# Driverless tracked farm carrier

**Who and why**
- Growers and farm research stations move crates along rows and field tracks that are too soft or narrow for a tractor.
- They need a battery-electric, driverless load carrier on two tracks. It follows satellite navigation or a radio remote.

**Load**
- 150 kg, as two 600 x 400 mm crates side by side, loaded from either side.
- Load floor no higher than 550 mm.

**Size and mass**
- At most 1,600 mm long, 1,100 mm wide and 1,200 mm high, closed for driving.
- At least 110 mm of ground clearance under the body.
- Empty mass 200 kg.

**Driving**
- At least 1 m/s.
- Climbs 15 degrees fully loaded on soil with a rolling resistance of 0.1, and holds there with the power off.
- Turns on the spot.
- Ground pressure at most 20 kPa, fully loaded.
- 48 V system with 2 kW of drive power; at least 3 hours of level driving per charge.

**Environment and abuse**
- Mud, rain and dust: IP54. Air up to 35 °C.
- People will step on the tracks: 1 kN.

**Safety**
- An emergency stop within reach at each end. Restart only by a deliberate act.

**Must fit**
- Two satellite antennas, 150 mm across, with 5/8-11 UNC threads, at least 1 m apart and above the load.

**Service**
- One person can take out the battery with hand tools, with the load still on board.
- Track tension is set in the field with hand tools.

**Business**
- 20 a year.
- Middle price class: sturdy and repairable, with no money spent on looks.
- Processes and suppliers are open.

# The design

## What the field asks of the drive

The parts add up to more than the brief's 200 kg: tracks 24, track frames 64, hull 39, drives 29, battery and power units 23, rack 35, cabinet 16, antennas and cables 3, together about 233 kg. I therefore size everything for 380 kg gross, or 3.73 kN; the 3 kg left over are under 1%.

- **Slope:** 3,728 x (sin 15° + 0.1 cos 15°) = 1,325 N. At a sprocket radius of 105 mm that is 70 N m per side.
- **Turning on the spot**, with an assumed soil friction of 0.6: 0.6 x 3,728 x 0.91 / 4 = 509 N m. Over 0.79 m between tracks, plus rolling, that is 830 N or 87 N m per side.
- **Parking at 15 degrees:** 3,728 x sin 15° / 2 x 0.105 = 51 N m per side.
- **Drop onto one bogie:** one side's weight, doubled, is 3.7 kN.
- **Person on a track:** 1 kN on one upper roller.

## Main choices

Below, y runs forward from the cabinet's back wall.

| Choice | Taken | Alternative | Why it loses |
|---|---|---|---|
| Track width | 150 mm, 910 mm on the ground: 13.7 kPa | 100 mm | 3,728 / (2 x 0.91 x 0.1) = 20.5 kPa, over the limit |
| Sprocket | Front end | Cabinet end, where the idler stands at y -8 | The reducer reaches 56 mm behind its axis, to y -64; the hull's wall is at -45 |
| Motor | Lengthwise, on a right-angle reducer | Straight, across the hull | 92 mm of reducer and 195 mm of motor, brake and encoder reach the hull's middle from both sides and block the nose |
| Axles of bogies and end wheels | Held at both ends, by inner plate and cover plate | Held at the inner plate only | 3.7 kN x 79 mm / 783 mm³ = 373 MPa, above the yield of C45; with both ends held it is half |
| Middle wheels | Two bogies a side | All six fixed | A bump under one fixed wheel loads that wheel alone; a bogie shares it between two |

The front sprocket has a price: driving forward, the taut run passes round the idler, so the tensioner must resist the full pull.

## From motor to track

Each motor gives 3.2 N m at 3,000 rpm. Through 30:1 at 85% that is 82 N m rated and 164 N m peak, against 70 on the slope and 87 in a turn. The reducer is rated at 180 N m. The 11-tooth sprocket moves 660 mm of track a turn, so 100 rpm gives 1.1 m/s. The 4 N m spring brake holds 120 N m at the sprocket.

Track pull must not reach the reducer, so a stub shaft runs in its own housing on two 6206 bearings. The sprocket's middle lies 41 mm outside the outer bearing's. With the tensioner fully compressed, both runs pull the sprocket with about 4.8 kN. The outer bearing then sees 4.8 x (53.4 + 41) / 53.4 = 8.5 kN, within its static rating of about 11 kN.

## Keeping the track on

Peak torque pulls the track with 164 / 0.105 = 1.56 kN. The two runs leave the idler 68.5 degrees apart, so its fork feels 1.56 x (1 + cos 68.5°) = 2.1 kN, or 2.4 kN with the idler right out. The spring is preloaded to 50 N/mm x 50 mm = 2.5 kN, so it should give only to a trapped stone. After 18 mm its seats meet, at 3.4 kN. That frees an estimated 24 to 27 mm of track; about 29 mm would let it ride over the teeth.

An M16 rod turns in the push tube's plug and moves the idler 34 mm in or 40 mm out. The outward travel takes up about 58 mm of a 2,760 mm track. The cover plate's top edge dips so that a spanner reaches the lock nut.

The track also pulls the idler down. A rib across the 3 mm deck carries that load from the guide's mouth to both flanges.

## Fingers off the sprocket

A cover plate cut off level at 287 mm would leave 37 mm under the upper run, enough for a hand, and the hull's side would be open. So the cover plate follows the track round the sprocket, 3 mm inside the band. On the hull's side the inner plate does the same, up to a 4 mm aluminium guard that stands round the bearing housing on four M5 screws.

The track can shift 3 mm sideways, which opens the 4 mm beside it to 7. The gap at the sprocket is then √(3² + 7²) = 7.6 mm, and sprocket and hub turn more than 40 mm behind it. ISO 13857 asks for 20 mm behind a slot of up to 8 mm. Where the cover plate dips, a hand fits in; gaps of 17 mm beside the upper roller and 32 mm over its hub lead on to the sprocket, so the side guards named at the end must close the dip. Wider gaps lie 120 mm or more from the teeth, except the 20 mm slots under both plates, which let mud out, as the track's windows do. From their front ends it is √(63² + 73²) = 96 mm to the teeth. The front wheel stands between, but a test finger must show before release that none gets round it.

## A foot on the track

With the whole 1 kN on the roller's outer rim, 141 mm from the inner plate, the axle has 141 N m / 783 mm³ = 180 MPa. The 40 x 10 post behind it has 28 x 10² / 6 = 467 mm³ at its tapped hole, so 302 MPa of 355. The axle's shoulder stays seated only if its M12 stud pulls with more than 141 N m / 9.5 mm = 15 kN.

## Hull, rack and cabinet

The closed hull keeps battery, controller and motors dry and low. The battery slides out through a rear hatch. The rack stands on two profile rails, on four tabs. With the whole payload midway between tabs and the crates pushed 70 mm to one side, the nearer of two stringer lines takes 230 / 320 of 1,472 N. That is 1,058 N x 710 mm / 4 = 188 N m, or 125 MPa in 30 x 30 x 1.5 tube. Spread over both crates, the load gives about half, so a bump may double it. Side gates drop to 135 degrees and stay clear of the tracks. The cabinet hangs on the rear hoop by four M8 bolts.

## Making twenty a year

No mould or press tool pays at this volume.

| Pieces | Material | Process | What it asks of the shape |
|---|---|---|---|
| Hull belly, sides, top | S235, 2 mm | Laser, folding, welding | Straight folds, edges that meet for fillets |
| Inner and cover plates, decks, forks | S355, 2.5 to 6 mm | Laser, some folded | Flat outlines |
| Bogie plates | S235, 4 mm | Laser | One part for all eight places |
| Axles, drive shafts, hubs | C45 | Turning; axles and bearing seats ground | Round parts; keyways milled or broached |
| Sprockets | 42CrMo4, 12 mm | Laser, hardened | Flat, bolted to a hub |
| Road wheels, idlers | PA6 | Turning | Bearings in tolerance rings, since the seat swells |
| Spacers, bogie sleeves | Acetal | Turning | End play for swelling |
| Bearing housings, antenna feet | Aluminium 6061 | Turning; housings also milled | One axis |
| Rack and gates | S235 tube | Sawing, welding | One 30 mm section |
| Cabinet and door | DC01, 1.2 mm | Laser, folding | Flanges for stiffness |
| Lid, hatch, sprocket guards | Aluminium 5052, 2 and 4 mm | Laser | Flat; lid and hatch on standoffs that set the foam's squeeze |

Tracks, motors, reducers, bearings, battery, electrical units, latches and hinges are bought.

## Leads, stops and heat

Three M12 plugs join hull and cabinet, so rack and cabinet lift off without a cut lead. The front antenna's and front stop's leads run through the hoop's lower bar and posts and in ducts, never bare over a track. Either stop button opens a safety relay, which cuts the contactor, the controller's torque and the brakes' supply. Only the reset button closes it again.

Two nose fans move an estimated 70 m³/h. At 22 K that removes 70 / 3,600 x 1.15 x 1,005 x 22 = 494 W; the hull's skin must shed the rest of an estimated 780 W.

## Assembly and service

Weldments are coated first. Gearmotors go in from above, then the bearing units from outside, each with its guard before the sprocket goes on. The track frames are built up on the bench, without their rear end wheels, and bolted on. The track is levered over with the idler drawn in; then the rear wheels and cover plates follow. Tray, battery, rack and cabinet come last. The frame's axles screw in from outside, because only 17 mm separates frame and hull.

## Check against the brief

| Target | Verdict |
|---|---|
| 150 kg, two crates, either side | Met: 740 x 1,063 mm clear, 125 of 235 MPa |
| Load floor | Met: 455 of 550 mm |
| Size | Met: 1,438 x 966 x 1,062 mm over lock, bolt heads and antennas, of 1,600 x 1,100 x 1,200 |
| Clearance under the body | Met: 124 mm, 110 asked; the frame plates beside the tracks come down to 52 mm |
| Empty mass 200 kg | Missed: about 233 kg, without the hoods over the tracks; before release 33 kg and the hoods' own mass must come off, first from track frames and hull, whose plates then need new strength sums, or the buyer must agree to it |
| Speed | Met: 1.1 m/s, 1 asked |
| Climb and hold 15 degrees | Met: 82 of 70 N m needed; brakes 120 of 51; long climbs need that rating at 57 °C too |
| Turn on the spot | Met for short turns only: 87 N m is above the rating, below the peak |
| Ground pressure | Met: 13.7 of 20 kPa |
| 48 V, 2 kW | Met: two 1 kW motors |
| 3 hours | To be tested: 373 N x 1.1 m/s / (0.85 x 0.85) + 75 W of electronics, brakes and fans = 640 W; 2,400 Wh / 640 W = 3.75 h; three hours take 80% of the pack, which its maker must confirm as usable |
| IP54, 35 °C | To be tested, above all at the cabinet's roof, door seal and the nose vents; for 35 + 22 = 57 °C in the hull, the ratings of motors, controller and pack have to be confirmed |
| 1 kN on a track | To be tested: the roller's post has 302 of 355 MPa, but the axle relies on 15 kN of pull in its stud, whose tightening torque and stress in the 9.4 mm neck have to be worked out first |
| Stops and restart | Met: front panel and cabinet side; separate reset |
| Antennas | Met: 1,265 mm apart, undersides 991 mm up, so above crates up to 536 mm high |
| Satellite navigation or radio remote | Not shown: receiver, computer and radio are aboard, but their software has yet to be proved in the field |
| Battery, track tension | Met: hatch with eight screws, 21 kg pack; one rod a side |
| 20 a year | Met: no dedicated moulds |
| Middle price | Not costed; all parts have to be priced before release |

Weak spots still open:
- The deck beside the spring post reaches an estimated 330 of 355 MPa at full recoil. That is too close for an estimate: it needs an exact sum or a thicker deck, then a load test.
- With the idler right out, the spring's preload is only about 4% above the pull at peak torque. The controller must cap that torque, or the preload go up.
- Recoil leaves only a few millimetres before the track can ride over the teeth. Longer spigots on the spring seats must shorten it.
- The bogies swing 4.5 degrees, which lifts a wheel by only 7 mm.
- Clay may pack round the guarded sprocket. That needs a field trial.

The gravest one: a finger pushed through one of the track's 20 x 30 mm windows can still meet a tooth where the upper run comes onto the sprocket. Before release, a hood over the front of each track must prevent that, carry a foot and still let mud fall out. Its supports, and its room under the open gates, have to be worked out. The model doesn't have these hoods yet, and it still carries the excess mass. It also lacks side guards at the idler and upper rollers, where the band can draw in a hand; they must be added, and come off for tensioning.

design.py (build123d, millimetres) builds the pieces and their assembly, and ends with product, the parts list, where each made piece names the folder of its shop programs. Part 1 of 4:

FILE: design.py
"""Tracked electric farm carrier: two rubber tracks, a welded hull, a tube rack with drop gates and a control cabinet.

x runs across (the left track is at -x), y forward from the cabinet's back wall, z up from the ground.
In a track unit, u is measured outward from the track's centre line.
"""

from collections import defaultdict
from math import acos, atan2, cos, degrees, dist, pi, radians, sin, tan

from build123d import *


# ---- Track, 150 x 60 x 46
TRACK_X, TRACK_W, TRACK_PITCH, TRACK_LINKS = 395, 150, 60, 46
BAND_IN, BAND_OUT, LUG_H = 7, 8, 17  # rubber inside and outside the cords; tread
LUG_ROWS = [(9, 0, 14, 7, LUG_H), (48, -13, 13, 6, LUG_H), (74.5, -33, 11, 5, 6)]  # u, lead, half foot, half crown, height
HORN_U, HORN_W, HORN_H = 14, 12, 20
WINDOW_L, WINDOW_W = 30, 20

# ---- Wheels
WHEEL_R, IDLER_R, WHEEL_HALF, GROOVE_HALF, HUB_R = 60, 70, 62, 29, 28
DISH_DEPTH, DISH_RIM = 6, 12
WHEEL_BEARING = (20, 47, 14)  # 6204-2RS
BEARING_OUT = WHEEL_HALF - DISH_DEPTH
ROAD_Z = LUG_H + BAND_OUT + BAND_IN + WHEEL_R
ROAD_FIRST_Y, ROAD_PITCH = 45, 182
ROAD_YS = [ROAD_FIRST_Y + k * ROAD_PITCH for k in range(6)]
TOP_RUN_Z = 324  # inside of the upper run
UPPER_YS, UPPER_Z = (280, 757), TOP_RUN_Z - WHEEL_R
IDLER_Z = TOP_RUN_Z - IDLER_R
AXLE_D, AXLE_BAR_D, SPACER_D, SPACER_BORE, CAP_T = 19.98, 20, 26, 20.5, 4  # g6 in the bearings
AXLE_THREAD, AXLE_THREAD_DEPTH = 10, 22
STUD_D, STUD_L, STUD_RELIEF, STUD_RELIEF_D = 12, 16, 3.5, 9.4  # axles and tie bars screw into the inner plate from outside
KEY_FLATS, KEY_DEPTH, KEY_DRILL, KEY_DRILL_DEPTH, KEYED_THREAD_DEPTH = 12.1, 5, 12, 6.5, 26  # socket for a 12 mm key in their outer ends
WELD_NUT, WELD_NUT_H = 19, 9.5  # DIN 928 M12
SHIELD_D, SHIELD_T, SHIELD_GAP = 54, 2, 1  # a flange on spacers and caps keeps mud off the bearings' seals
# A corrugated steel tolerance ring lies round each wheel bearing. Its waves are sprung in by 0.5 on the diameter, and follow the seat of conditioned nylon
# as that opens by 0.3 with warmth and wet. It is drawn smooth, 0.1 tight in the seat and 0.03 on the bearing
WHEEL_SEAT, WHEEL_GRIP, RING_GRIP = 49, 0.1, 0.03
WHEEL_FLOAT, SLEEVE_FLOAT = 0.3, 0.6  # room at each end for nylon and acetal to swell

# ---- Track frame
FRAME_HALF, INNER_T, COVER_T = 79, 4, 2.5
YOKE_HALF = 65  # inside of bogies and forks
BOGIE_YS = [(ROAD_YS[1] + ROAD_YS[2]) / 2, (ROAD_YS[3] + ROAD_YS[4]) / 2]
BOGIE_Z, BOGIE_T, BOGIE_SWING, BOGIE_EAR = 140, 4, 4.5, 60
BOGIE_WINDOW, BOGIE_WINDOW_AT = 28, (36, 24)
SLEEVE_D, SLEEVE_END_D, SLEEVE_BORE = 36, 30, 20.1
TIE_YS, TIE_Z = (105, 835), 270
ROLLER_POST, ROLLER_POST_ZS = (40, 10), (164, 284)  # flat bar that takes an upper roller's moment down to the deck
DECK_Z, DECK_T, DECK_BEND_R, DECK_FLANGE, DECK_END_Y = 192, 3, 6, 32, 840
DECK_SCREW_YS, DECK_SCREW_Z = (135, 515, 800), 171
DECK_RIB_LAND, DECK_RIB_PLAY = 5, 0.25  # a rib closes the deck under the guide's mouth: land for its weld, and play at each flange
MOUNT_YS, MOUNT_ZS = (136, 500, 864), (146, 250)
# Round the sprocket, cover plate, inner plate and guard end 3 mm inside the band, so that no finger passes
COVER_OUTLINE = [(1198, 321, 95), (770, 321, 12), (695, 215, 25), (335, 215, 25), (222, 287, 20), (55, 287, 8), (42, 243, 8), (-28, 236, 12),
                 (5, 52, 15), (175, 52, 12), (205, 114, 12), (825, 114, 10), (845, 52, 10), (996, 52, 20)]
INNER_OUTLINE = [(20, 66, 15), (70, 66, 15), (110, 118, 20), (825, 118, 10), (845, 52, 10), (996, 52, 20), (1047, 120, 4), (980, 120, 20), (895, 190, 20),
                 (885, 321, 5), (770, 321, 12), (745, 292, 12), (75, 292, 15), (20, 170, 20)]
INNER_WINDOWS = [(197, 240, 76, 70), (400, 240, 150, 70), (618, 240, 186, 70),
                 *[(y, 141, 120, 26) for y in (227, 409, 591)]]  # middle, length and height; none within reach of the sprocket

# ---- Tensioner
PUSH_Z, GUIDE, GUIDE_WALL, PUSH_TUBE, GUIDE_END_Y = DECK_Z + 20, 40, 2, 35, 330  # the guide is smooth inside and greased
FORK_T, FORK_BEND_R, FORK_REACH, SLIDE_IN, SLIDE_OUT = 6, 14, 88, 34, 40
PUSH_END_Y, PLUG_T, ROD_D, ROD_END_Y, ROD_L = 360, 16, 16, 790, 480  # with the idler right out, the rod still runs through the plug
LOCK_NUT_Y = PUSH_END_Y + PLUG_T  # a spanner reaches it ahead of the guide and the upper roller over the whole travel
POST_Y, POST, POST_H, POST_WALL = 700, 50, 42, 4
DECK_SLOTS = [(LOCK_NUT_Y - SLIDE_OUT, 480, 44), (460, POST_Y - 4, 24)]  # from, to, width: for a spanner on the rod's nuts, and for the spring's coils
SEAT_D, SEAT_T, SEAT_SPIGOT_D, SEAT_BORE, ROD_NUT_H, JAM_NUT_H, ROD_WASHER_T = 39, 8, 27, 16.5, 14.8, 8, 3
SPRING_D, SPRING_WIRE, SPRING_COILS, SPRING_FITTED, SPRING_FREE = 44, 8, 18, 234, 284  # 50 N/mm, 2.5 kN; peak torque pulls the idler with 2.1 kN
RECOIL = 18  # then the seats meet, before the track is slack enough to ride over the teeth
SEAT_SPIGOT_L = (SPRING_FITTED - RECOIL) / 2

# ---- Drive
SPROCKET_Y, SPROCKET_Z, SPROCKET_TEETH, SPROCKET_T, SPROCKET_TIP_R = 1008, 226, 11, 12, 111
SPROCKET_R = SPROCKET_TEETH * TRACK_PITCH / (2 * pi)
SPROCKET_WINDOW_RS, SPROCKET_SPOKE = (47, 82), 16
HUB_FLANGE_D, HUB_FLANGE_T, HUB_PILOT_D, HUB_L, HUB_BORE, HUB_PCD, HUB_BOLTS = 90, 10, 50, 40, 28, 70, 6
DRIVE_BEARING, SEAL = (30, 62, 16), (35, 62, 7)  # 6206; double-lip seal
REDUCER_X, REDUCER_W, REDUCER_SPIGOT, REDUCER_BORE, REDUCER_NECK = 287, 92, 5, 25, 110
RATIO, MOTOR_NM, MOTOR_RPM, GEAR_EFFICIENCY = 30, 3.2, 3000, 0.85
MOTOR_SQUARE, MOTOR_L, BRAKE_L, ENCODER_L, MOTOR_PCD, MOTOR_SPIGOT, MOTOR_SHAFT = 80, 125, 40, 30, 90, 70, 19  # 80 mm servo flange
PAD_T, HOUSING_PCD, HOUSING_SPIGOT_D, HOUSING_FLANGE_D, HOUSING_FLANGE_T, HOUSING_D = 6, 100, 70, 124, 10, 76
KEEP_R, KEEP_DEPTH, KEEP_POCKET, KEEP_POCKET_DEPTH = 47, 16, 12, 4  # two screws under the housing's flange keep the gearmotor on the wall
REDUCER_SQUARE, REST_XS, REST_GAP = 112, (-25, 25), 0.2  # the gearmotor slides to the wall on two ribs
# Stations along the drive shaft, from the reducer's face
BEARING_ZS, SEAL_Z, HOUSING_END = (REDUCER_SPIGOT + 0.6, 59), 79, 89
HUB_Z = TRACK_X - SPROCKET_T / 2 - HUB_FLANGE_T - REDUCER_X
SHAFT_START, SHAFT_END = -82, HUB_Z + HUB_L - 1
SHAFT_COLLAR_D, SHAFT_SEAT_D = 36, 30.01  # bearing seats k6
KEY_W, KEY_H, KEY_SUNK, KEYWAY_DEPTH = 8, 7, 4, 3.3  # DIN 6885
KEYS = {"Reducer key": (-42, 56, REDUCER_BORE), "Hub key": (HUB_Z + 19, 32, HUB_BORE)}  # middle, length, seat
O_RING, O_GROOVE_R, O_GROOVE_W, O_GROOVE_DEPTH = (113, 2), 57.5, 3, 1.55  # outside the bolts
SHAFT_WASHER_D, SHAFT_WASHER_T, SEAL_SLEEVE_BORE = 40, 5, 30.05
GUARD_T, GUARD_STAND, GUARD_KEY_HOLE, GUARD_THREAD_DEPTH = 4, 7, 15, 7  # the guard stands off the housing's flange, in the inner plate's plane
GUARD_SCREWS = [(x, y) for x in (-47, 47) for y in (-17, 17)]
GUARD_OUTLINE = [(1198, 321, 95), (890, 321, 5), (900, 193, 20), (982, 125, 10), (1051, 125, 5)]

# ---- Hull
HULL_HALF, HULL_T, HULL_REAR, HULL_NOSE, HULL_BOTTOM, HULL_TOP, HULL_CHAMFER = 295, 2, -45, 1085, 124, 385, 50
HULL_IN, HULL_EAVES = HULL_HALF - HULL_T, HULL_TOP - HULL_T
HULL_PROFILE = [(HULL_REAR, HULL_EAVES), (HULL_REAR, HULL_BOTTOM), (HULL_NOSE - HULL_CHAMFER, HULL_BOTTOM), (HULL_NOSE, HULL_BOTTOM + HULL_CHAMFER),
                (HULL_NOSE, HULL_EAVES - HULL_CHAMFER), (HULL_NOSE - HULL_CHAMFER, HULL_EAVES)]  # nose
MEMBER, BOW_YS = 40, (75, 535, 975)  # a bow carries the rails beside each of their screws
RIB_W, RIB_DEPTH, RIB_WALL = 40, 10, 1.5  # behind each pair of bosses
BOSS_D, BOSS_SPIGOT_D, BOSS_L = 32, 20, TRACK_X - FRAME_HALF - INNER_T - HULL_HALF
PANEL_STANDOFF, PANEL_FOAM, LID_T = 6, 6, 2  # lid and hatch seat on standoffs, which leave two thirds of the foam
LID_Y, LID_SIZE, LID_OPENING = 550, (292, 924), (244, 876)
LID_SCREWS = [(x, y) for x in (-134, 134) for y in range(-448, 449, 128)] + [(0, -450), (0, 450)]  # a straight driver reaches them between the rack's tubes
HATCH_Z, HATCH_SIZE, HATCH_OPENING = 238, (460, 204), (400, 156)
HATCH_T = 4  # stiff enough to keep the foam squeezed between its screws
HATCH_SCREWS = [(x, z) for x in (-216, -72, 72, 216) for z in (-90, 90)]
TRAY_W, TRAY_END_Y, TRAY_T, TRAY_Z = 300, 890, 3, HULL_BOTTOM + HULL_T + MEMBER
TRAY_WINDOW_Y, TRAY_WINDOW, TRAY_SCREW_X = 315, (150, 270), 112
BATTERY_Y, BATTERY_SIZE, SKID_X, SKID_W, SKID_H = 225, (230, 500, 140), 95, 14, 5
BATTERY_REAR, BATTERY_FRONT = BATTERY_Y - BATTERY_SIZE[1] / 2, BATTERY_Y + BATTERY_SIZE[1] / 2
EAR_X, EAR_Z, EAR_W, EAR_H, EAR_T = 134, 26, 32, 38, 3  # the pack's ears are screwed to two tabs of the tray, just inside the hatch
PIN_X, PIN_Z, PIN_D, PIN_L, PIN_HOLE = 35, 25, 12, 18, 12.6  # its guide pins run into the stop
BATTERY_STOP_Y, BATTERY_STOP, BATTERY_STOP_T, BATTERY_STOP_SCREW_Y = BATTERY_FRONT + 2, (100, 66, 40), 3, 532
BATTERY_SOCKETS, BATTERY_SOCKET_Y = {"plus": (-1, 115), "minus": (1, 115), "charge": (1, 80)}, 20  # side and height, in reach from the hatch
NOSE_PARTS, NOSE_Z, NOSE_HOLE, NOSE_SCREW = {"Isolator": -145, "Charge socket": 145}, 255, 45, 31
# Two fans blow in over controller and pack, and the air leaves past the motors: 70 m3/h through the mats and the skin take 780 W at 22 K
NOSE_FAN_XS, NOSE_OUTLET_XS = (-50, 50), (-240, 240)
HULL_SOCKET_XS, HULL_SOCKET_Y, GLAND_Y, GLAND_HOLE = {"feed": -190, "stop": 154, "CAN": 198}, -25, -135, 16.2  # M16 x 1.5; a gland in the cabinet's floor takes each lead
PANEL_SOCKET_L, PLUG_H, PLUG_L = 14, 17, 32  # M12 socket with its angled plug
HANGER_X, HANGER_Y, HANGER_DROP = 245, 504, 44  # the screw of a harness hanger shows on the hull's top
GLAND_WASHER_T, GLAND_GAP, SEAL_WASHER_T = 1.2, 1, 1

# ---- Rails and rack
RAIL, RAIL_X, RAIL_YS, RAIL_SCREW_YS, RAIL_HEAD_HOLE = 40, 195, (35, 1030), (100, 510, 1000), 11
SLOT_MOUTH, SLOT_LIP, SLOT_W, SLOT_DEPTH, SLOT_FLOOR = 8.2, 4.3, 20, 12.2, 12  # 8 mm T-slot
TUBE, TUBE_WALL = 30, 1.5
RACK_W, RACK_L, RACK_Z = 800, 1130, HULL_TOP + RAIL
RACK_Y, POST_X, FLOOR_Z = RACK_L / 2, (RACK_W - TUBE) / 2, RACK_Z + TUBE / 2
BAR_L, BAR_PITCH, STRINGER_X = RACK_W - 2 * TUBE, (RACK_L - TUBE) / 4, 160
SHOULDER_Z, HOOP_TOP_Z, HOOP_LEAN, HOOP_BAR_ZS = 740, 883, 28, (611, 719)  # tube centres
SLOPE_L = (HOOP_TOP_Z - SHOULDER_Z) / cos(radians(HOOP_LEAN))
HOOP_TOP_HALF = POST_X - SLOPE_L * sin(radians(HOOP_LEAN))
POST_MITRES, SLOPE_MITRES, HOOP_TOP_MITRES = (0, HOOP_LEAN / 2), (-HOOP_LEAN / 2, 45 - HOOP_LEAN / 2), (HOOP_LEAN / 2 - 45, 45 - HOOP_LEAN / 2)
CRUSH_D, CRUSH_HOLE, CRUSH_WALL = {4: 8, 8: 12}, {4: 8.2, 8: 12.2}, 1.5  # sleeves where a screw goes through a tube, welded in and dressed flush
TAB_YS, TAB_SIZE, TAB_T = (245, 955), (46, 50), 5
PANEL_T, PANEL_Y, PANEL_Z = 1.5, RACK_L - 5, sum(HOOP_BAR_ZS) / 2
PANEL_SLOTS, PANEL_SLOT_X, PANEL_SLOT_PITCH, PANEL_SLOT, PANEL_SLOT_ANGLE = 6, 162, 29, (68, 7), 48
FRONT_STOP_X, STOP_BOX, STOP_BOX_H, STOP_BOX_SCREWS, STOP_HOLE, STOP_TRAVEL = -85, 66, 50, (-25, 25), 22.3, 4
CLIP_H, BAR_ENTRY_XS, POST_HOLE = 5, (-215, 58), 16  # the front leads go into the lower bar, and down inside the posts
DUCT_W, DUCT_H, DUCT_T, DUCT_SLOT, DUCT_PITCH = 30, 28, 1.2, (12, 5), 14
DUCT_LID_H, DUCT_LIP, DUCT_BARB = 6, 1, 0.5
DUCT_CORNER_NOTCH, DUCT_EXIT_X, DUCT_EXIT_NOTCH, DUCT_HOLE = 24, 238, 16, 20  # cable ways of the end ducts
SIDE_DUCT_L, SIDE_DUCT_SCREWS, END_DUCT_SCREWS = RACK_L - 2 * TUBE, (-480, 0, 480), (-330, 0, 330)

# ---- Gates
GATE_GAP, GATE_H, GATE_POST_Y, GATE_OPEN = 3, 230, 195, 135
GATE_L, GATE_Z = RACK_L - 2 * TUBE - 2 * GATE_GAP, RACK_Z + TUBE + GATE_GAP
HINGE_Y, HINGE_L, HINGE_LEAF, HINGE_T, HINGE_KNUCKLE, HINGE_SCREW_Y = 395, 60, 27, 2.5, 9, 18
HINGE_X, HINGE_Z, HINGE_SCREW_Z = (RACK_W + HINGE_KNUCKLE) / 2, GATE_Z - GATE_GAP / 2, (TUBE + GATE_GAP) / 2
LATCH_PIVOT, LATCH_OPEN, LATCH_TAIL, LATCH_SCREWS = (54, 19.8), 65, 9, [(38, 0), (84, -9), (84, 9)]
LOOP_Z, LOOP_BAR_X, LOOP_GUIDE_X, LOOP_PIVOT_X = 19, 12, 28, 68  # the loop pulls 0.8 under the lever's pivot, which is past centre
LOOP_WIRE, LOOP_HALF, LOOP_SLOT_ANGLE, LOOP_SLOT_L = 4, 8.2, 135, 10
KEEPER_ZS, KEEPER_T, HOOK_W, HOOK_T, HOOK_TOP = (10, 25), 5, 12, 3.5, 21.5
PAD_YS = (-260, 260)

# ---- Cabinet
CABINET_W, CABINET_H, CABINET_D, CABINET_T, CABINET_LIP, CABINET_Z = 600, 450, 170, 1.2, 10, 665
CABINET_BOLT_X, SEAL_FRAME_W, SEAL_FRAME_DEPTH = 215, 48, 16.5
STIFFENER, STIFFENER_T, STIFFENER_BOLT = (44, 22), 2.5, 15  # angles from floor to roof carry the cabinet on its bolts
OPENING, OPENING_R = [size - 2 * (CABINET_T + SEAL_FRAME_W) for size in (CABINET_W, CABINET_H)], 8
COLLAR_T, COLLAR_H, DOOR_SEAL_W, DOOR_SEAL_T = 2, 12, 14, 5
DOOR_GAP, DOOR_DEPTH, DOOR_OPEN = 3, 11, 122.5
BLOCK_L, BLOCK_W, BLOCK_H, BLOCK_R, PIVOT_WASHER_T = 28, 15, 10, 1.5, 1  # the door's pivot blocks
DOOR_W, DOOR_H = CABINET_W - 2 * (CABINET_LIP + DOOR_GAP), CABINET_H - 2 * (CABINET_T + BLOCK_H + PIVOT_WASHER_T)
PIVOT_X, PIVOT_DEPTH = 8 - DOOR_W / 2, 6
DOUBLER_Y, DOUBLER_SIZE, DOUBLER_T = -90, (140, 120), 3  # under the antenna
LOCK_AT, LOCK_SIZE, LOCK_RISE, LOCK_HOLE, LOCK_SCREWS, CAM_T = (228, -20), (28, 90), 25, 22, (22, 56), 3
LOCK_THREAD_DEPTH = 6.3
CAM_W, CAM_REACH, CAM_TURN = 24, 36, 22
CAM_WING, CAM_WING_YS, CAM_RAMP = 16, (-30, -15), 9.5  # the wing leads in by 2.6 mm and draws the door 1.7 mm onto its seal
VENT, VENT_T, VENT_Y, VENT_LOUVRES, FAN, FAN_T, FAN_PITCH, FAN_HOLE = 92, 11, -96, 9, 80, 25, 71.5, 76
GASKET_T, GASKET_GAP = 1.5, 1.2  # EPDM under vents, lock, stop button and antenna feet, free and fitted
REAR_STOP, RESET_AT = (-90, 145), (-90, 95)
ROOF_COAX, FLOOR_COAX, FLOOR_SOCKET = (-15, -18), (DUCT_EXIT_X, -90), (-DUCT_EXIT_X, -90)
SMA_D, SMA_PITCH, SMA_HOLE, SMA_L, SMA_PLUG_L, SMA_NUT_H = 6.35, 25.4 / 36, 6.5, 11, 18, 2  # 1/4-36 UNS
AERIAL_AT, AERIAL_D, AERIAL_H, AERIAL_STUD = (200, -90), 54, 15, 12  # the radio's, on the roof
PLATE_SIZE, PLATE_T, PLATE_STANDS = (480, 330), 2.5, CABINET_T + STIFFENER_T + SEAL_WASHER_T + 6.8
DIN_AT, DIN_L, DIN_SCREWS = (100, -105), 220, (-98, 98)  # TS 35 x 7.5
BOARD_AT, BOARD_SIZE, BOARD_CORNER, BOARD_T, BOARD_HOLES, BOARD_STANDOFF = (-125, -60), (120, 80), 3, 1.6, (110, 70), 10
BOARD_PLUGS = {"24 V": (-40, 31), "CAN": (-14, 31), "computer": (12, 31), "radio": (38, 31), "relay": (-36, -31), "fan": (-10, -31)}

# ---- Antennas
ANTENNA_D, ANTENNA_H, ANTENNA_YS, ANTENNA_SOCKET_R = 150, 60, (-80, 1185), 45
MAST_D, MAST_L, MAST_STUD, FOOT_D, FOOT_H = 18, 88, 16, 100, 12
MAST_THREAD_DEPTH, MAST_RELIEF, MAST_RELIEF_D, FOOT_BORE = 18, 4, 12.6, 8.5
FOOT_LAND_D = 20  # the foot seats on its land, inside the gasket
UNC_D, UNC_PITCH = 15.875, 25.4 / 11  # 5/8-11 UNC survey thread
SHELF_W, SHELF_L, SHELF_T, SHELF_FLANGE, SHELF_SCREW_X, SHELF_HOLE = 150, 165, 3, 31, 56, (58, 1155)

# ---- Bought electrical units: the size of the case and the sockets on its top
UNITS = {
    "Main fuse": ((36, 70, 35), {"in": (0, -22), "out": (0, 22)}),
    "Feed fuse": ((20, 44, 22), {"in": (0, -14), "out": (0, 14)}),
    "Charge fuse": ((20, 44, 22), {"in": (0, -14), "out": (0, 14)}),
    "Contactor": ((50, 70, 60), {"in": (-12, -20), "out": (-12, 20), "coil": (14, -20)}),
    "Inertial sensor": ((40, 45, 22), {"CAN": (0, 0)}),
    "Motor controller": ((210, 150, 55), {"plus": (-30, -60), "minus": (0, -60), "CAN": (60, -60), "sensor": (30, -60), "stop": (-60, -60),
                                          "left fan": (-30, 65), "right fan": (30, 65),
                                          **{f"{side} {what}": (x * 88, y) for side, x in (("left", -1), ("right", 1))
                                             for what, y in (("motor", 55), ("brake", 5), ("encoder", -35))}}),
    "Computer": ((130, 100, 45), {"12 V": (-45, -35), "board": (-10, -35), "receiver": (45, -35)}),
    "Receiver": ((100, 75, 35), {"computer": (-35, -22), "rear": (-15, 22), "front": (35, -22), "radio": (30, 22)}),
    "Radio": ((70, 55, 25), {"board": (-20, -15), "receiver": (-20, 15), "aerial": (20, 15)}),
}
TRAY_UNITS = {"Main fuse": (-85, 570), "Feed fuse": (-55, 668), "Charge fuse": (95, 660), "Contactor": (-10, 600), "Inertial sensor": (85, 590),
              "Motor controller": (0, 775)}
PLATE_UNITS = {"Computer": (-118, 108), "Receiver": (30, 110), "Radio": (150, 115)}
DIN_UNITS = {  # place along the rail, size, terminals on the face
    "Fuse terminals": (-72, (26, 70, 50), {"plus": (-6, -25), "minus": (6, -25), "24 V": (-6, 25), "12 V": (6, 25)}),
    "Converter 12 V": (-32, (32, 90, 85), {"in": (0, -34), "out": (0, 34)}),
    "Converter 24 V": (12, (40, 90, 85), {"in": (0, -34), "board": (-10, 34), "relay": (10, 34)}),
    "Safety relay": (64, (36, 96, 85), {"24 V": (-11, 38), "rear": (11, 38), "board": (-11, 18), "reset": (11, 18), "drives": (-10, -38), "front": (10, -38)}),
}
UNIT_EAR, UNIT_FOOT_T, SOCKET_H = 6, 2, 8

CLINCH_HOLE, STANDOFF_HOLE, GROMMET_HOLE = {3: 4.2, 4: 5.4, 5: 6.4, 6: 8.7}, {3: 4.2, 5: 7.1}, 12  # for self-clinching parts and grommets
PILOT = {4.8: 3.8, 4.2: 3.3, 3.5: 2.7}  # holes for tapping screws
CLEARANCE = {3: 3.4, 4: 4.5, 5: 5.5, 6: 6.6, 8: 9, 10: 10.5, 12: 13}
COARSE = {3: 0.5, 4: 0.7, 5: 0.8, 6: 1, 8: 1.25, 10: 1.5, 12: 1.75, 16: 2}
BASE = (Align.CENTER, Align.CENTER, Align.MIN)
TOP = (Align.CENTER, Align.CENTER, Align.MAX)


# ======== Sketch helpers
def rounded_edges(points, closed):
    """Lines through points (x, y) or (x, y, radius), with an arc in each corner that has a radius."""
    corners, stations = [Vector(*p[:2]) for p in points], []
    for k, corner in enumerate(corners):
        if len(points[k]) < 3 or not points[k][2]:
            stations.append([corner])
            continue
        back, on = (corners[k - 1] - corner).normalized(), (corners[(k + 1) % len(corners)] - corner).normalized()
        half, radius = radians(back.get_angle(on)) / 2, points[k][2]
        stations.append([corner + back * (radius / tan(half)), corner + (back + on).normalized() * (radius / sin(half) - radius), corner + on * (radius / tan(half))])
    edges = []
    for k, station in enumerate(stations):
        if len(station) == 3:
            edges.append(Edge.make_three_point_arc(*station))
        following = stations[(k + 1) % len(stations)][0]
        if (closed or k + 1 < len(stations)) and (following - station[-1]).length > 1e-6:
            edges.append(Edge.make_line(station[-1], following))
    return edges


def outline(points):
    face = Face(Wire(rounded_edges(points, True)))
    return face if face.normal_at().Z > 0 else -face


def folded(points, t, r):
    """Section of a folded sheet: points run along one face, the metal lies to their left, r is the inside radius."""
    corners = [Vector(*p) for p in points]
    normals = [Vector(0, 0, 1).cross((b - a).normalized()) for a, b in zip(corners, corners[1:])]
    near, far = [points[0]], [tuple(corners[0] + normals[0] * t)[:2]]
    for corner, a, b in zip(corners[1:], normals, normals[1:]):
        inward = a.cross(b).Z > 0
        near.append((corner.X, corner.Y, r + t * inward))
        far.append((*tuple(corner + (a + b) * (t / (1 + a.dot(b))))[:2], r + t * (not inward)))
    return outline([*near, points[-1], tuple(corners[-1] + normals[-1] * t)[:2], *far[::-1]])


def half_section(points):
    """Half section about Z through (radius, z) or (radius, z, chamfer)."""
    corners, cut = [Vector(*p[:2]) for p in points], []
    for k, corner in enumerate(corners):
        sides = (corners[k - 1], corners[(k + 1) % len(corners)])
        cut += [corner + (side - corner).normalized() * points[k][2] for side in sides] if len(points[k]) > 2 else [corner]
    return Plane.XZ * outline([(p.X, p.Y) for p in cut])


def tapped_end(d, depth, z, way):
    """Points of a blind tapped hole, from the axis out to its mouth at z; way is +1 if it opens toward +Z."""
    core, drilled = (d - COARSE[d]) / 2, depth + 3 * COARSE[d]
    return [(0, z - way * (drilled + core * tan(radians(20)))), (core, z - way * drilled), (core, z - way * depth), (d / 2, z - way * depth), (d / 2, z, 0.5)]


def ring(bore, outside, height, chamfer=0):
    extra = (chamfer,) if chamfer else ()
    with BuildPart() as piece:
        revolve(half_section([(r / 2, z, *extra) for r, z in ((bore, 0), (outside, 0), (outside, height), (bore, height))]), Axis.Z)
    return piece.part


def circle_points(pcd, count, first=0):
    return [(pcd / 2 * cos(radians(first + k * 360 / count)), pcd / 2 * sin(radians(first + k * 360 / count))) for k in range(count)]


def corner_points(width, height):
    return [(x * width / 2, y * height / 2) for x in (-1, 1) for y in (-1, 1)]


def holes(points, d):
    """Round holes in the sketch in hand."""
    return [Pos(*p) * Face(Wire.make_circle(d / 2)) for p in points]


def frame_at(origin, z_dir, x_dir=None):
    return Plane(origin, x_dir=x_dir or ((0, 0, 1) if z_dir[0] else (1, 0, 0)), z_dir=z_dir).location


# ======== Path of the track's cords
def track_runs(idler_y):
    """For sprocket, front wheel, rear wheel and idler: centre, radius, the angle where the band arrives, its wrap, and the straight after it."""
    wheels = [(SPROCKET_Y, SPROCKET_Z, SPROCKET_R), (ROAD_YS[-1], ROAD_Z, WHEEL_R + BAND_IN), (ROAD_YS[0], ROAD_Z, WHEEL_R + BAND_IN), (idler_y, IDLER_Z, IDLER_R + BAND_IN)]
    pairs = list(zip(wheels, wheels[1:] + wheels[:1]))
    leaves = [atan2(b[1] - a[1], b[0] - a[0]) + acos((a[2] - b[2]) / dist(a[:2], b[:2])) for a, b in pairs]
    return [(a[:2], a[2], leaves[k - 1], (leaves[k - 1] - leaves[k]) % (2 * pi), (dist(a[:2], b[:2]) ** 2 - (a[2] - b[2]) ** 2) ** 0.5) for k, (a, b) in enumerate(pairs)]


def taut_idler():
    """Where the idler stands when the loop has its length."""
    low, high = -100, 40
    for _ in range(40):
        middle = (low + high) / 2
        too_long = sum(r * wrap + straight for _, r, _, wrap, straight in track_runs(middle)) > TRACK_LINKS * TRACK_PITCH
        low, high = (middle, high) if too_long else (low, middle)
    return round(low, 1)


IDLER_Y = taut_idler()
FORK_Y = IDLER_Y + FORK_REACH  # outside of the fork's web
GUIDE_Y = FORK_Y + SLIDE_IN
DECK_RIB_Y = GUIDE_Y + DECK_RIB_LAND + DECK_T / 2


def track_point(s, out):
    """(y, z) at s along the cords from the top of the sprocket, and out from them."""
    runs = track_runs(IDLER_Y)
    s %= sum(r * wrap + straight for _, r, _, wrap, straight in runs)
    for (y, z), r, arrives, wrap, straight in runs:
        if s <= r * wrap + straight + 1e-9:
            angle, on = arrives - min(s / r, wrap), max(s - r * wrap, 0)
            return y + (r + out) * cos(angle) + on * sin(angle), z + (r + out) * sin(angle) - on * cos(angle)
        s -= r * wrap + straight


def track_loop(out):
    arcs = [[(y + (r + out) * cos(arrives - wrap * f), z + (r + out) * sin(arrives - wrap * f)) for f in (0, 0.5, 1)] for (y, z), r, arrives, wrap, _ in track_runs(IDLER_Y)]
    return Face(Wire([edge for k, arc in enumerate(arcs) for edge in (Edge.make_line(arcs[k - 1][2], arc[0]), Edge.make_three_point_arc(*arc))]))


def track_section(u, s, foot, crown, low, high):
    return Wire.make_polygon([(u, *track_point(s + along, out)) for along, out in ((-foot, low), (foot, low), (crown, high), (-crown, high))])


# ======== Running gear
def make_track():
    lugs, horns, windows = [], [], []
    for link in range(TRACK_LINKS):
        s = link * TRACK_PITCH
        for side in (-1, 1):  # the two rows of lugs are half a pitch apart
            lugs.append(Solid.make_loft([track_section(side * u, s + TRACK_PITCH * (0.5 + side / 4) + lead, foot, crown, BAND_OUT - 3, BAND_OUT + high)
                                         for u, lead, foot, crown, high in LUG_ROWS], ruled=True))
            horns.append(Solid.extrude(Face(track_section(side * HORN_U, s + TRACK_PITCH / 2, 13, 6, 2 - BAND_IN, -BAND_IN - HORN_H)), (side * HORN_W, 0, 0)))
        inside, outside = (Vector(0, *track_point(s, out)) for out in (-BAND_IN - 4, BAND_OUT + 1))
        across_band = Plane(inside, x_dir=(1, 0, 0), z_dir=outside - inside)
        windows.append(Solid.make_box(WINDOW_W, WINDOW_L, (outside - inside).length, across_band.shift_origin(across_band.from_local_coords((-WINDOW_W / 2, -WINDOW_L / 2, 0)))))
    with BuildPart() as piece:
        extrude(Plane.YZ * (track_loop(BAND_OUT) - track_loop(-BAND_IN)), TRACK_W / 2, both=True)
        add(windows, mode=Mode.SUBTRACT)
        add(lugs + horns)
    return piece.part


def twin_wheel(radius):
    seat, shoulder, inner = (WHEEL_SEAT - WHEEL_GRIP) / 2, 20.5, BEARING_OUT - WHEEL_BEARING[2]  # the bearings lie between shoulder and spacer
    half = [(HUB_R, GROOVE_HALF), (radius, GROOVE_HALF), (radius, WHEEL_HALF, 2), (radius - DISH_RIM, WHEEL_HALF), (radius - DISH_RIM - DISH_DEPTH, BEARING_OUT),
            (seat, BEARING_OUT, 1), (seat, inner), (shoulder, inner)]
    with BuildPart() as piece:
        revolve(half_section(half + [(p[0], -p[1], *p[2:]) for p in half[::-1]]), Axis.Z)
    return piece.part


def make_road_wheel():
    return twin_wheel(WHEEL_R)


def make_idler():
    return twin_wheel(IDLER_R)


def studded_bar(d, end):
    """A stud at the inner plate; at the outer end a socket for a key, and a tapped hole under it."""
    neck, tip = -FRAME_HALF - STUD_RELIEF, -FRAME_HALF - STUD_L
    socket = [(KEY_DRILL / 2, end, 0.5), (KEY_DRILL / 2, end - KEY_DRILL_DEPTH), (AXLE_THREAD / 2, end - KEY_DRILL_DEPTH - 0.4)]
    with BuildPart() as piece:
        revolve(half_section([(0, tip), (STUD_D / 2, tip, 1.2), (STUD_D / 2, neck), (STUD_RELIEF_D / 2, neck), (STUD_RELIEF_D / 2, -FRAME_HALF), (d / 2, -FRAME_HALF, 0.5),
                              (d / 2, end, 0.5), *socket, *tapped_end(AXLE_THREAD, KEYED_THREAD_DEPTH, end, 1)[-2::-1]]), Axis.Z)
        add(Pos(0, 0, end - KEY_DEPTH) * hexagon(KEY_FLATS, KEY_DEPTH), mode=Mode.SUBTRACT)
    return piece.part


def make_long_axle():
    return studded_bar(AXLE_D, FRAME_HALF)


def make_short_axle():
    half = [*tapped_end(AXLE_THREAD, AXLE_THREAD_DEPTH, YOKE_HALF, 1)[2:], (AXLE_D / 2, YOKE_HALF, 1)]  # the tap drill goes right through
    with BuildPart() as piece:
        revolve(half_section(half + [(p[0], -p[1], *p[2:]) for p in half[::-1]]), Axis.Z)
    return piece.part


def make_roller_axle():
    return studded_bar(AXLE_D, BEARING_OUT)


def make_tie_bar():
    return studded_bar(AXLE_BAR_D, FRAME_HALF)


def shielded_spacer(length):
    """Its nose bears on the inner ring; its flange stands before the seal and the outer ring."""
    back = SHIELD_GAP + SHIELD_T
    with BuildPart() as piece:
        revolve(half_section([(SPACER_BORE / 2, 0, 0.5), (SPACER_D / 2, 0), (SPACER_D / 2, SHIELD_GAP), (SHIELD_D / 2, SHIELD_GAP), (SHIELD_D / 2, back, 0.5),
                              (SPACER_D / 2, back), (SPACER_D / 2, length, 0.5), (SPACER_BORE / 2, length, 0.5)]), Axis.Z)
    return piece.part


def make_long_spacer():
    return shielded_spacer(FRAME_HALF - BEARING_OUT - WHEEL_FLOAT)


def make_short_spacer():
    return shielded_spacer(YOKE_HALF - BEARING_OUT - WHEEL_FLOAT)


def make_axle_cap():
    bore = CLEARANCE[10] / 2
    with BuildPart() as piece:
        revolve(half_section([(bore, 0, 0.5), (SPACER_D / 2, 0), (SPACER_D / 2, SHIELD_GAP), (SHIELD_D / 2, SHIELD_GAP), (SHIELD_D / 2, CAP_T, 0.5), (bore, CAP_T, 0.5)]), Axis.Z)
    return piece.part


def make_bogie_plate():
    corner, drop, reach, swing = 3, ROAD_Z - BOGIE_Z, ROAD_PITCH / 2, radians(BOGIE_SWING)
    ear = corner + (DECK_Z - DECK_T - BOGIE_Z - corner - (BOGIE_EAR - corner) * sin(swing)) / cos(swing)  # the ears stop against the deck
    half = [(BOGIE_EAR, ear, corner), (BOGIE_EAR, -2, 20), (reach + 18, drop + 14, 15), (reach + 18, drop - 18, 16), (reach - 14, drop - 18, 15), (40, -28, 25)]
    with BuildPart() as piece:
        with BuildSketch(Plane.YZ):
            add(outline(half + [(-y, z, r) for y, z, r in half[::-1]]))
            Circle(SLEEVE_END_D / 2 + 0.15, mode=Mode.SUBTRACT)
            add(holes([(-reach, drop), (reach, drop)], CLEARANCE[10]) + holes([(-BOGIE_WINDOW_AT[0], BOGIE_WINDOW_AT[1]), BOGIE_WINDOW_AT], BOGIE_WINDOW), mode=Mode.SUBTRACT)
        extrude(amount=BOGIE_T / 2, both=True)
    return piece.part


def make_bogie_sleeve():
    end = FRAME_HALF - SLEEVE_FLOAT
    half = [(SLEEVE_D / 2, YOKE_HALF, 0.5), (SLEEVE_END_D / 2, YOKE_HALF), (SLEEVE_END_D / 2, end, 1), (SLEEVE_BORE / 2, end, 0.5)]
    with BuildPart() as piece:
        revolve(half_section(half + [(p[0], -p[1], *p[2:]) for p in half[::-1]]), Axis.Z)
    return piece.part


SHARED_AXES = [(ROAD_YS[0], ROAD_Z), (ROAD_YS[-1], ROAD_Z), *[(y, BOGIE_Z) for y in BOGIE_YS], *[(y, TIE_Z) for y in TIE_YS]]
MOUNTS = [(y, z) for y in MOUNT_YS for z in MOUNT_ZS]


def make_cover_plate():
    with BuildPart() as piece:
        with BuildSketch(Plane.YZ):
            add(outline(COVER_OUTLINE))
            add(holes(SHARED_AXES, CLEARANCE[10]) + holes([(y, DECK_SCREW_Z) for y in DECK_SCREW_YS], CLEARANCE[6]), mode=Mode.SUBTRACT)
        extrude(amount=COVER_T / 2, both=True)
    return piece.part


def make_inner_plate():
    with BuildPart() as piece:
        with BuildSketch(Plane.YZ):
            add(outline(INNER_OUTLINE))
            add(holes(SHARED_AXES + [(y, UPPER_Z) for y in UPPER_YS] + MOUNTS, CLEARANCE[12]), mode=Mode.SUBTRACT)
            for y, z, length, height in INNER_WINDOWS:
                with Locations((y, z)):
                    RectangleRounded(length, height, 12, mode=Mode.SUBTRACT)
        extrude(amount=INNER_T / 2, both=True)
    return piece.part


def make_roller_post():
    """Flat bar along X; the roller's axle is at the origin."""
    low, high = (z - UPPER_Z for z in ROLLER_POST_ZS)
    with BuildPart() as piece:
        with BuildSketch(Plane.YZ.offset(low)):
            RectangleRounded(*ROLLER_POST, BLOCK_R)
        extrude(amount=high - low)
        Cylinder(STUD_D / 2, ROLLER_POST[1], mode=Mode.SUBTRACT)
    return piece.part


def make_deck():
    with BuildPart() as piece:
        section = folded([(FRAME_HALF, -DECK_FLANGE), (FRAME_HALF, 0), (-FRAME_HALF, 0), (-FRAME_HALF, -DECK_FLANGE)], DECK_T, DECK_BEND_R)
        extrude(Plane.XZ.offset(-GUIDE_Y) * section, DECK_END_Y - GUIDE_Y, dir=(0, 1, 0))
        with BuildSketch():
            for start, end, width in DECK_SLOTS:
                with Locations((0, (start + end) / 2)):
                    RectangleRounded(width, end - start, 6)
        extrude(amount=-DECK_T, mode=Mode.SUBTRACT)
        with BuildSketch(Plane.YZ):  # both flanges take clinch nuts, so that one deck serves either side
            add(holes([(y, DECK_SCREW_Z - DECK_Z) for y in DECK_SCREW_YS], CLINCH_HOLE[6]))
        extrude(amount=FRAME_HALF, both=True, mode=Mode.SUBTRACT)
    return piece.part


def make_deck_rib():  # it carries the track's downward pull on the idler from the guide to both flanges
    half = FRAME_HALF - DECK_T - DECK_RIB_PLAY
    with BuildPart() as piece:
        with BuildSketch(Plane.XZ):
            add(outline([(half, -DECK_FLANGE, 1), (half, -DECK_T, DECK_BEND_R), (-half, -DECK_T, DECK_BEND_R), (-half, -DECK_FLANGE, 1)]))
        extrude(amount=DECK_T / 2, both=True)
    return piece.part


def square_tube(length, size=TUBE, wall=TUBE_WALL, mitres=(0, 0), drilled=()):
    """Along X about its middle; the mitres lean along Y. drilled: (place on a face, way in, diameter, depth)."""
    with BuildPart() as piece:
        with BuildSketch(Plane.YZ):
            RectangleRounded(size, size, 2 * wall)
            RectangleRounded(size - 2 * wall, size - 2 * wall, wall, mode=Mode.SUBTRACT)
        extrude(amount=length / 2 + size, both=True)
        ends = [[(way * length / 2 + y * tan(radians(mitre)), y) for y in (way * -size, way * size)] for way, mitre in zip((-1, 1), mitres)]
        extrude(outline(ends[0] + ends[1]), size, both=True, mode=Mode.INTERSECT)
        for place, way, d, depth in drilled:
            with Locations(Plane(place, z_dir=way)):
                Cylinder(d / 2, depth, align=BASE, mode=Mode.SUBTRACT)
    return piece.part


def make_guide_tube():
    return square_tube(GUIDE_END_Y - GUIDE_Y, GUIDE, GUIDE_WALL)


def make_push_tube():
    return square_tube(PUSH_END_Y - FORK_Y, PUSH_TUBE, GUIDE_WALL)


def make_spring_post():
    return square_tube(POST_H, POST, POST_WALL, drilled=[((PUSH_Z - DECK_Z - POST_H / 2, POST / 2, 0), (0, -1, 0), ROD_D + 1, POST)])


def make_push_plug():
    with BuildPart() as piece:
        with BuildSketch():
            RectangleRounded(PUSH_TUBE - 2, PUSH_TUBE - 2, 3)
            Circle(ROD_D / 2, mode=Mode.SUBTRACT)
        extrude(amount=PLUG_T)
    return piece.part


def make_idler_fork():
    out, nose, low = YOKE_HALF + FORK_T, 18, DECK_Z + 2 - IDLER_Z
    with BuildPart() as piece:
        extrude(folded([(out, -nose), (out, FORK_REACH), (-out, FORK_REACH), (-out, -nose)], FORK_T, FORK_BEND_R), -low, both=True)
        with BuildSketch(Plane.YZ):
            add(outline([(-nose, nose, 16), (-nose, -nose, 16), (FORK_REACH - 42, low, 10), (FORK_REACH, low), (FORK_REACH, -4), (FORK_REACH - 42, -4, 10), (14, nose, 16)]))
            Circle(CLEARANCE[10] / 2, mode=Mode.SUBTRACT)
        extrude(amount=out, both=True, mode=Mode.INTERSECT)
    return piece.part


def make_spring_seat():
    with BuildPart() as piece:
        revolve(half_section([(SEAT_BORE / 2, 0, 0.5), (SEAT_D / 2, 0, 1), (SEAT_D / 2, SEAT_T, 0.5), (SEAT_SPIGOT_D / 2, SEAT_T),
                              (SEAT_SPIGOT_D / 2, SEAT_T + SEAT_SPIGOT_L, 2), (SEAT_BORE / 2, SEAT_T + SEAT_SPIGOT_L, 0.5)]), Axis.Z)
    return piece.part


def make_tension_spring():
    return ring(SPRING_D - 2 * SPRING_WIRE, SPRING_D, SPRING_FITTED)


# ======== Drive. Z is the drive shaft's axis, from the reducer's face outward.
HOUSING_FACE = HULL_HALF - REDUCER_X
HOUSING_BOLTS, SPROCKET_BOLTS = circle_points(HOUSING_PCD, 4, 45), circle_points(HUB_PCD, HUB_BOLTS, 30)
MOTOR_BOLTS, KEEP_SCREWS = circle_points(MOTOR_PCD, 4, 45), [(0, -KEEP_R), (0, KEEP_R)]


def make_sprocket():
    root = SPROCKET_R - BAND_IN - 0.04
    with BuildSketch() as windows:
        Circle(SPROCKET_WINDOW_RS[1])
        Circle(SPROCKET_WINDOW_RS[0], mode=Mode.SUBTRACT)
        with PolarLocations(0, HUB_BOLTS, 30):
            Rectangle(root, SPROCKET_SPOKE, align=(Align.MIN, Align.CENTER), mode=Mode.SUBTRACT)
        fillet(windows.vertices(), 6)
    with BuildPart() as piece:
        with BuildSketch() as plate:
            Circle(root)
            with PolarLocations(0, SPROCKET_TEETH):
                add(outline([(root - 4, -14.5), (SPROCKET_TIP_R, -6.5, 4), (SPROCKET_TIP_R, 6.5, 4), (root - 4, 14.5)]))
            fillet([v for v in plate.vertices() if abs(Vector(v).length - root) < 0.01], 3)
            Circle(HUB_PILOT_D / 2 + 0.15, mode=Mode.SUBTRACT)
            add(holes(SPROCKET_BOLTS, CLEARANCE[8]) + windows.sketch.faces(), mode=Mode.SUBTRACT)
        extrude(amount=SPROCKET_T / 2, both=True)
    return piece.part


def make_sprocket_hub():
    with BuildPart() as piece:
        revolve(half_section([(HUB_BORE / 2, 0, 0.5), (HUB_FLANGE_D / 2, 0, 1), (HUB_FLANGE_D / 2, HUB_FLANGE_T, 1), (HUB_PILOT_D / 2, HUB_FLANGE_T),
                              (HUB_PILOT_D / 2, HUB_L, 1), (HUB_BORE / 2, HUB_L, 0.5)]), Axis.Z)
        with BuildSketch():
            add(holes(SPROCKET_BOLTS, 8))
            Rectangle(HUB_BORE / 2 + KEYWAY_DEPTH, KEY_W, align=(Align.MIN, Align.CENTER))  # keyway, DIN 6885
        extrude(amount=HUB_L, mode=Mode.SUBTRACT)
    return piece.part

def make_drive_shaft():
    bore, seat, hub = REDUCER_BORE / 2 - 0.01, SHAFT_SEAT_D / 2, HUB_BORE / 2 - 0.01
    collar = (BEARING_ZS[0] + DRIVE_BEARING[2], BEARING_ZS[1])
    with BuildPart() as piece:
        revolve(half_section([(0, SHAFT_START), (bore, SHAFT_START, 1), (bore, 2), (seat, 2, 1), (seat, collar[0]), (SHAFT_COLLAR_D / 2, collar[0], 0.5),
                              (SHAFT_COLLAR_D / 2, collar[1], 0.5), (seat, collar[1]), (seat, HUB_Z - 1, 0.5), (hub, HUB_Z - 1), (hub, SHAFT_END, 1),
                              *tapped_end(AXLE_THREAD, AXLE_THREAD_DEPTH, SHAFT_END, 1)[::-1]]), Axis.Z)
        for middle, length, d in KEYS.values():
            with BuildSketch(Plane.YZ.offset(d / 2 - KEY_SUNK)):
                with Locations((0, middle)):
                    SlotOverall(length, KEY_W, rotation=90)
            extrude(amount=KEY_H, mode=Mode.SUBTRACT)
    return piece.part


def make_bearing_housing():
    seat, lip, flange = DRIVE_BEARING[1] / 2, BEARING_ZS[1] + DRIVE_BEARING[2], HOUSING_FACE + HOUSING_FLANGE_T  # seats H7
    with BuildPart() as piece:
        revolve(half_section([(seat, 0.5, 0.5), (HOUSING_SPIGOT_D / 2, 0.5, 1), (HOUSING_SPIGOT_D / 2, HOUSING_FACE), (HOUSING_FLANGE_D / 2, HOUSING_FACE, 0.5),
                              (HOUSING_FLANGE_D / 2, flange, 1), (HOUSING_D / 2, flange), (HOUSING_D / 2, HOUSING_END, 1), (seat, HOUSING_END, 1), (seat, SEAL_Z),
                              (27, SEAL_Z), (27, lip), (seat, lip)]), Axis.Z)
        with BuildSketch(Plane.XY.offset(HOUSING_FACE)):
            Circle(O_GROOVE_R + O_GROOVE_W / 2)
            Circle(O_GROOVE_R - O_GROOVE_W / 2, mode=Mode.SUBTRACT)
        extrude(amount=O_GROOVE_DEPTH, mode=Mode.SUBTRACT)
        with BuildSketch(Plane.XY.offset(HOUSING_FACE)):
            add(holes(KEEP_SCREWS, KEEP_POCKET))
        extrude(amount=KEEP_POCKET_DEPTH, mode=Mode.SUBTRACT)
        with BuildSketch(Plane.XY.offset(flange)):
            add(holes(GUARD_SCREWS, 5))
        extrude(amount=-GUARD_THREAD_DEPTH, mode=Mode.SUBTRACT)
        with BuildSketch():
            add(holes(HOUSING_BOLTS, CLEARANCE[8]))
        extrude(amount=flange, mode=Mode.SUBTRACT)
    return piece.part


def make_sprocket_guard():  # it closes the opening between inner plate and track, round the bearing housing
    around = lambda points: [(SPROCKET_Y + y, SPROCKET_Z + z) for z, y in points]
    with BuildPart() as piece:
        with BuildSketch(Plane.YZ):
            add(outline(GUARD_OUTLINE))
            add(holes([(SPROCKET_Y, SPROCKET_Z)], HOUSING_D + 1) + holes(around(HOUSING_BOLTS), GUARD_KEY_HOLE) + holes(around(GUARD_SCREWS), CLEARANCE[5]), mode=Mode.SUBTRACT)
        extrude(amount=GUARD_T / 2, both=True)
    return piece.part


def make_seal_sleeve():
    return ring(SEAL_SLEEVE_BORE, SEAL[0], HUB_Z - BEARING_ZS[1] - DRIVE_BEARING[2], 0.5)


def make_shaft_washer():
    return ring(CLEARANCE[10], SHAFT_WASHER_D, SHAFT_WASHER_T, 0.5)


def make_shaft_seal():
    bore, outside, width = SEAL[0] / 2, SEAL[1] / 2, SEAL[2]
    with BuildPart() as piece:
        revolve(half_section([(bore, 1), (bore + 3, 1), (bore + 3, width - 2), (outside - 2, width - 2), (outside - 2, 0), (outside, 0), (outside, width),
                              (bore, width), (bore, width - 1), (bore + 1, width - 2.5), (bore, 2.5)]), Axis.Z)
    return piece.part


def bearing_ring(size, outer):
    """The inner ring carries the row of balls, which runs in the outer ring's groove, behind the seals."""
    bore, outside, width = size
    play = 0.03 * outer
    land, groove = (bore / 2 + share * (outside - bore) / 2 + play for share in (0.34, 0.75))
    race = [(land, 0), (land, 4 - play), (groove, 4 - play), (groove, width - 4 + play), (land, width - 4 + play), (land, width)]
    seat = (outside if outer else bore) / 2
    with BuildPart() as piece:
        revolve(half_section([*race, (seat, width, 0.5), (seat, 0, 0.5)]), Axis.Z)
    return piece.part


def parallel_key(length):
    with BuildPart() as piece:
        with BuildSketch(Plane.YZ):
            SlotOverall(length, KEY_W, rotation=90)
        extrude(amount=KEY_H)
    return piece.part


REDUCER_INPUT = Plane((0, -REDUCER_NECK, -REDUCER_W / 2), x_dir=(1, 0, 0), z_dir=(0, 1, 0))  # the motor's flange, its shaft along Z


def make_reducer_case():
    with BuildPart() as piece:
        with BuildSketch():
            RectangleRounded(REDUCER_SQUARE, REDUCER_SQUARE, 14)
        extrude(amount=-REDUCER_W)
        Cylinder(DRIVE_BEARING[1] / 2 - 0.02, REDUCER_SPIGOT, align=BASE)
        with BuildSketch(REDUCER_INPUT):
            RectangleRounded(88, 88, 8)
        extrude(amount=14)
        with Locations(REDUCER_INPUT):
            Cylinder(36, REDUCER_NECK - 50, align=BASE)
            Cylinder(MOTOR_SPIGOT / 2, 4, align=BASE, mode=Mode.SUBTRACT)
            Cylinder(18, REDUCER_NECK - 40, align=BASE, mode=Mode.SUBTRACT)
            with Locations((0, 0, 30)):
                Cylinder(26, 14, align=BASE, mode=Mode.SUBTRACT)
            with Locations(*MOTOR_BOLTS):
                Cylinder(3, 14, align=BASE, mode=Mode.SUBTRACT)
        revolve(half_section([(0, -REDUCER_W + 3), (20, -REDUCER_W + 3), (20, -76), (48, -76), (48, -24), (20, -24), (20, 2), (26, 2), (26, REDUCER_SPIGOT), (0, REDUCER_SPIGOT)]),
                Axis.Z, mode=Mode.SUBTRACT)
        with Locations(*HOUSING_BOLTS):
            Cylinder(4, 21, align=TOP, mode=Mode.SUBTRACT)
        with Locations(*KEEP_SCREWS):
            Cylinder(3, KEEP_DEPTH, align=TOP, mode=Mode.SUBTRACT)
    return piece.part


def make_reducer_output():
    """Hollow shaft with its bevel wheel."""
    with BuildPart() as piece:
        revolve(half_section([(REDUCER_BORE / 2, -88), (19.95, -88), (19.95, -75.8), (46, -75.8), (46, -63), (28, -58), (19.95, -58), (19.95, 0), (REDUCER_BORE / 2, 0, 0.5)]), Axis.Z)
        with BuildSketch():
            Rectangle(REDUCER_BORE / 2 + KEYWAY_DEPTH, KEY_W, align=(Align.MIN, Align.CENTER))
        extrude(amount=-REDUCER_W, mode=Mode.SUBTRACT)
    return piece.part


def make_reducer_input():
    """Hollow input with its bearing and bevel pinion."""
    with BuildPart() as piece:
        revolve(half_section([(MOTOR_SHAFT / 2, 5), (17.95, 5), (17.95, 30.05), (25.9, 30.05), (25.9, 43.95), (17.95, 43.95), (17.95, 58), (16.4, 58), (16.4, 64), (11.4, 82), (0, 82), (0, 38), (MOTOR_SHAFT / 2, 38)]), Axis.Z)
        with BuildSketch():
            Rectangle(MOTOR_SHAFT / 2 + 2.8, 6, align=(Align.MIN, Align.CENTER))
        extrude(amount=38, mode=Mode.SUBTRACT)
    return piece.part


MOTOR_SOCKETS = {"motor": 25 - MOTOR_L, "brake": -MOTOR_L - BRAKE_L / 2, "encoder": -MOTOR_L - BRAKE_L - ENCODER_L / 2}
MOTOR_SOCKET_H = 54


def motor_socket(z, d):
    return Solid.make_cylinder(d / 2, MOTOR_SOCKET_H - 34, Plane((0, 34, z), z_dir=(0, 1, 0)))


def make_motor_stator():
    with BuildPart() as piece:
        with BuildSketch():
            RectangleRounded(MOTOR_SQUARE, MOTOR_SQUARE, 4)
            add(holes(MOTOR_BOLTS, CLEARANCE[6]), mode=Mode.SUBTRACT)
        extrude(amount=-MOTOR_L)
        with BuildSketch(Plane.XY.offset(-10)):  # the corners are relieved for the flange screws
            with Locations(*corner_points(MOTOR_SQUARE, MOTOR_SQUARE)):
                RectangleRounded(30, 30, 7)
        extrude(amount=-MOTOR_L, mode=Mode.SUBTRACT)
        Cylinder(MOTOR_SPIGOT / 2 - 0.02, 3, align=BASE)
        revolve(half_section([(0, 3), (10, 3), (10, -18), (23, -18), (23, 18 - MOTOR_L), (10, 18 - MOTOR_L), (10, -MOTOR_L), (0, -MOTOR_L)]), Axis.Z, mode=Mode.SUBTRACT)
        add(motor_socket(MOTOR_SOCKETS["motor"], 22))
    return piece.part


def make_motor_rotor():
    shaft, tail = MOTOR_SHAFT / 2 - 0.01, -MOTOR_L - BRAKE_L - ENCODER_L + 8
    with BuildPart() as piece:
        revolve(half_section([(0, 35), (shaft, 35, 1), (shaft, 3), (9.96, 3), (9.96, -18.2), (22.5, -18.2), (22.5, 18.2 - MOTOR_L), (9.96, 18.2 - MOTOR_L),
                              (9.96, -MOTOR_L - 10), (28, -MOTOR_L - 10), (28, -MOTOR_L - 14), (5, -MOTOR_L - 14), (5, tail + 6), (18, tail + 6), (18, tail + 5), (5, tail + 5),
                              (5, tail), (0, tail)]), Axis.Z)  # magnet drum, brake disc and code wheel
        with BuildSketch(Plane.YZ.offset(6)):
            with Locations((0, 20)):
                SlotOverall(25, 6, rotation=90)
        extrude(amount=6)
    return piece.part


def make_motor_brake():
    top = -MOTOR_L
    with BuildPart() as piece:
        revolve(half_section([(29, top), (37, top), (37, top - BRAKE_L), (6, top - BRAKE_L), (6, top - 14.3), (29, top - 14.3)]), Axis.Z)
        add(motor_socket(MOTOR_SOCKETS["brake"], 12))
    return piece.part


def make_motor_encoder():
    top = -MOTOR_L - BRAKE_L
    with BuildPart() as piece:
        revolve(half_section([(30, top), (36, top), (36, top - ENCODER_L, 3), (0, top - ENCODER_L), (0, top - ENCODER_L + 4), (30, top - ENCODER_L + 4)]), Axis.Z)
        add(motor_socket(MOTOR_SOCKETS["encoder"], 15))
    return piece.part


# ======== Hull
NOSE_SCREWS = [(x + way * NOSE_SCREW, NOSE_Z) for x in NOSE_PARTS.values() for way in (-1, 1)]
HULL_SOCKETS, HANGERS = [(x, HULL_SOCKET_Y) for x in HULL_SOCKET_XS.values()], [(s * HANGER_X, HANGER_Y) for s in (-1, 1)]
FAN_SCREWS = corner_points(FAN_PITCH, FAN_PITCH)


def make_hull_belly():
    with BuildPart() as piece:
        extrude(Plane.YZ * folded(HULL_PROFILE, HULL_T, HULL_T), HULL_IN, both=True)
        with BuildSketch(Plane.XZ.offset(-HULL_REAR)):
            with Locations((0, HATCH_Z)):
                RectangleRounded(*HATCH_OPENING, 8)
            add(holes([(x, HATCH_Z + z) for x, z in HATCH_SCREWS], STANDOFF_HOLE[5]))
        extrude(amount=-HULL_T, mode=Mode.SUBTRACT)
        with BuildSketch(Plane.XZ.offset(-HULL_NOSE)):
            add(holes([(x, NOSE_Z) for x in NOSE_PARTS.values()], NOSE_HOLE) + holes(NOSE_SCREWS, CLINCH_HOLE[5]))
            for x in NOSE_FAN_XS + NOSE_OUTLET_XS:
                add(holes([(x, NOSE_Z)], FAN_HOLE) + holes([(x + dx, NOSE_Z + dz) for dx, dz in FAN_SCREWS], 4))
        extrude(amount=HULL_T, mode=Mode.SUBTRACT)
    return piece.part
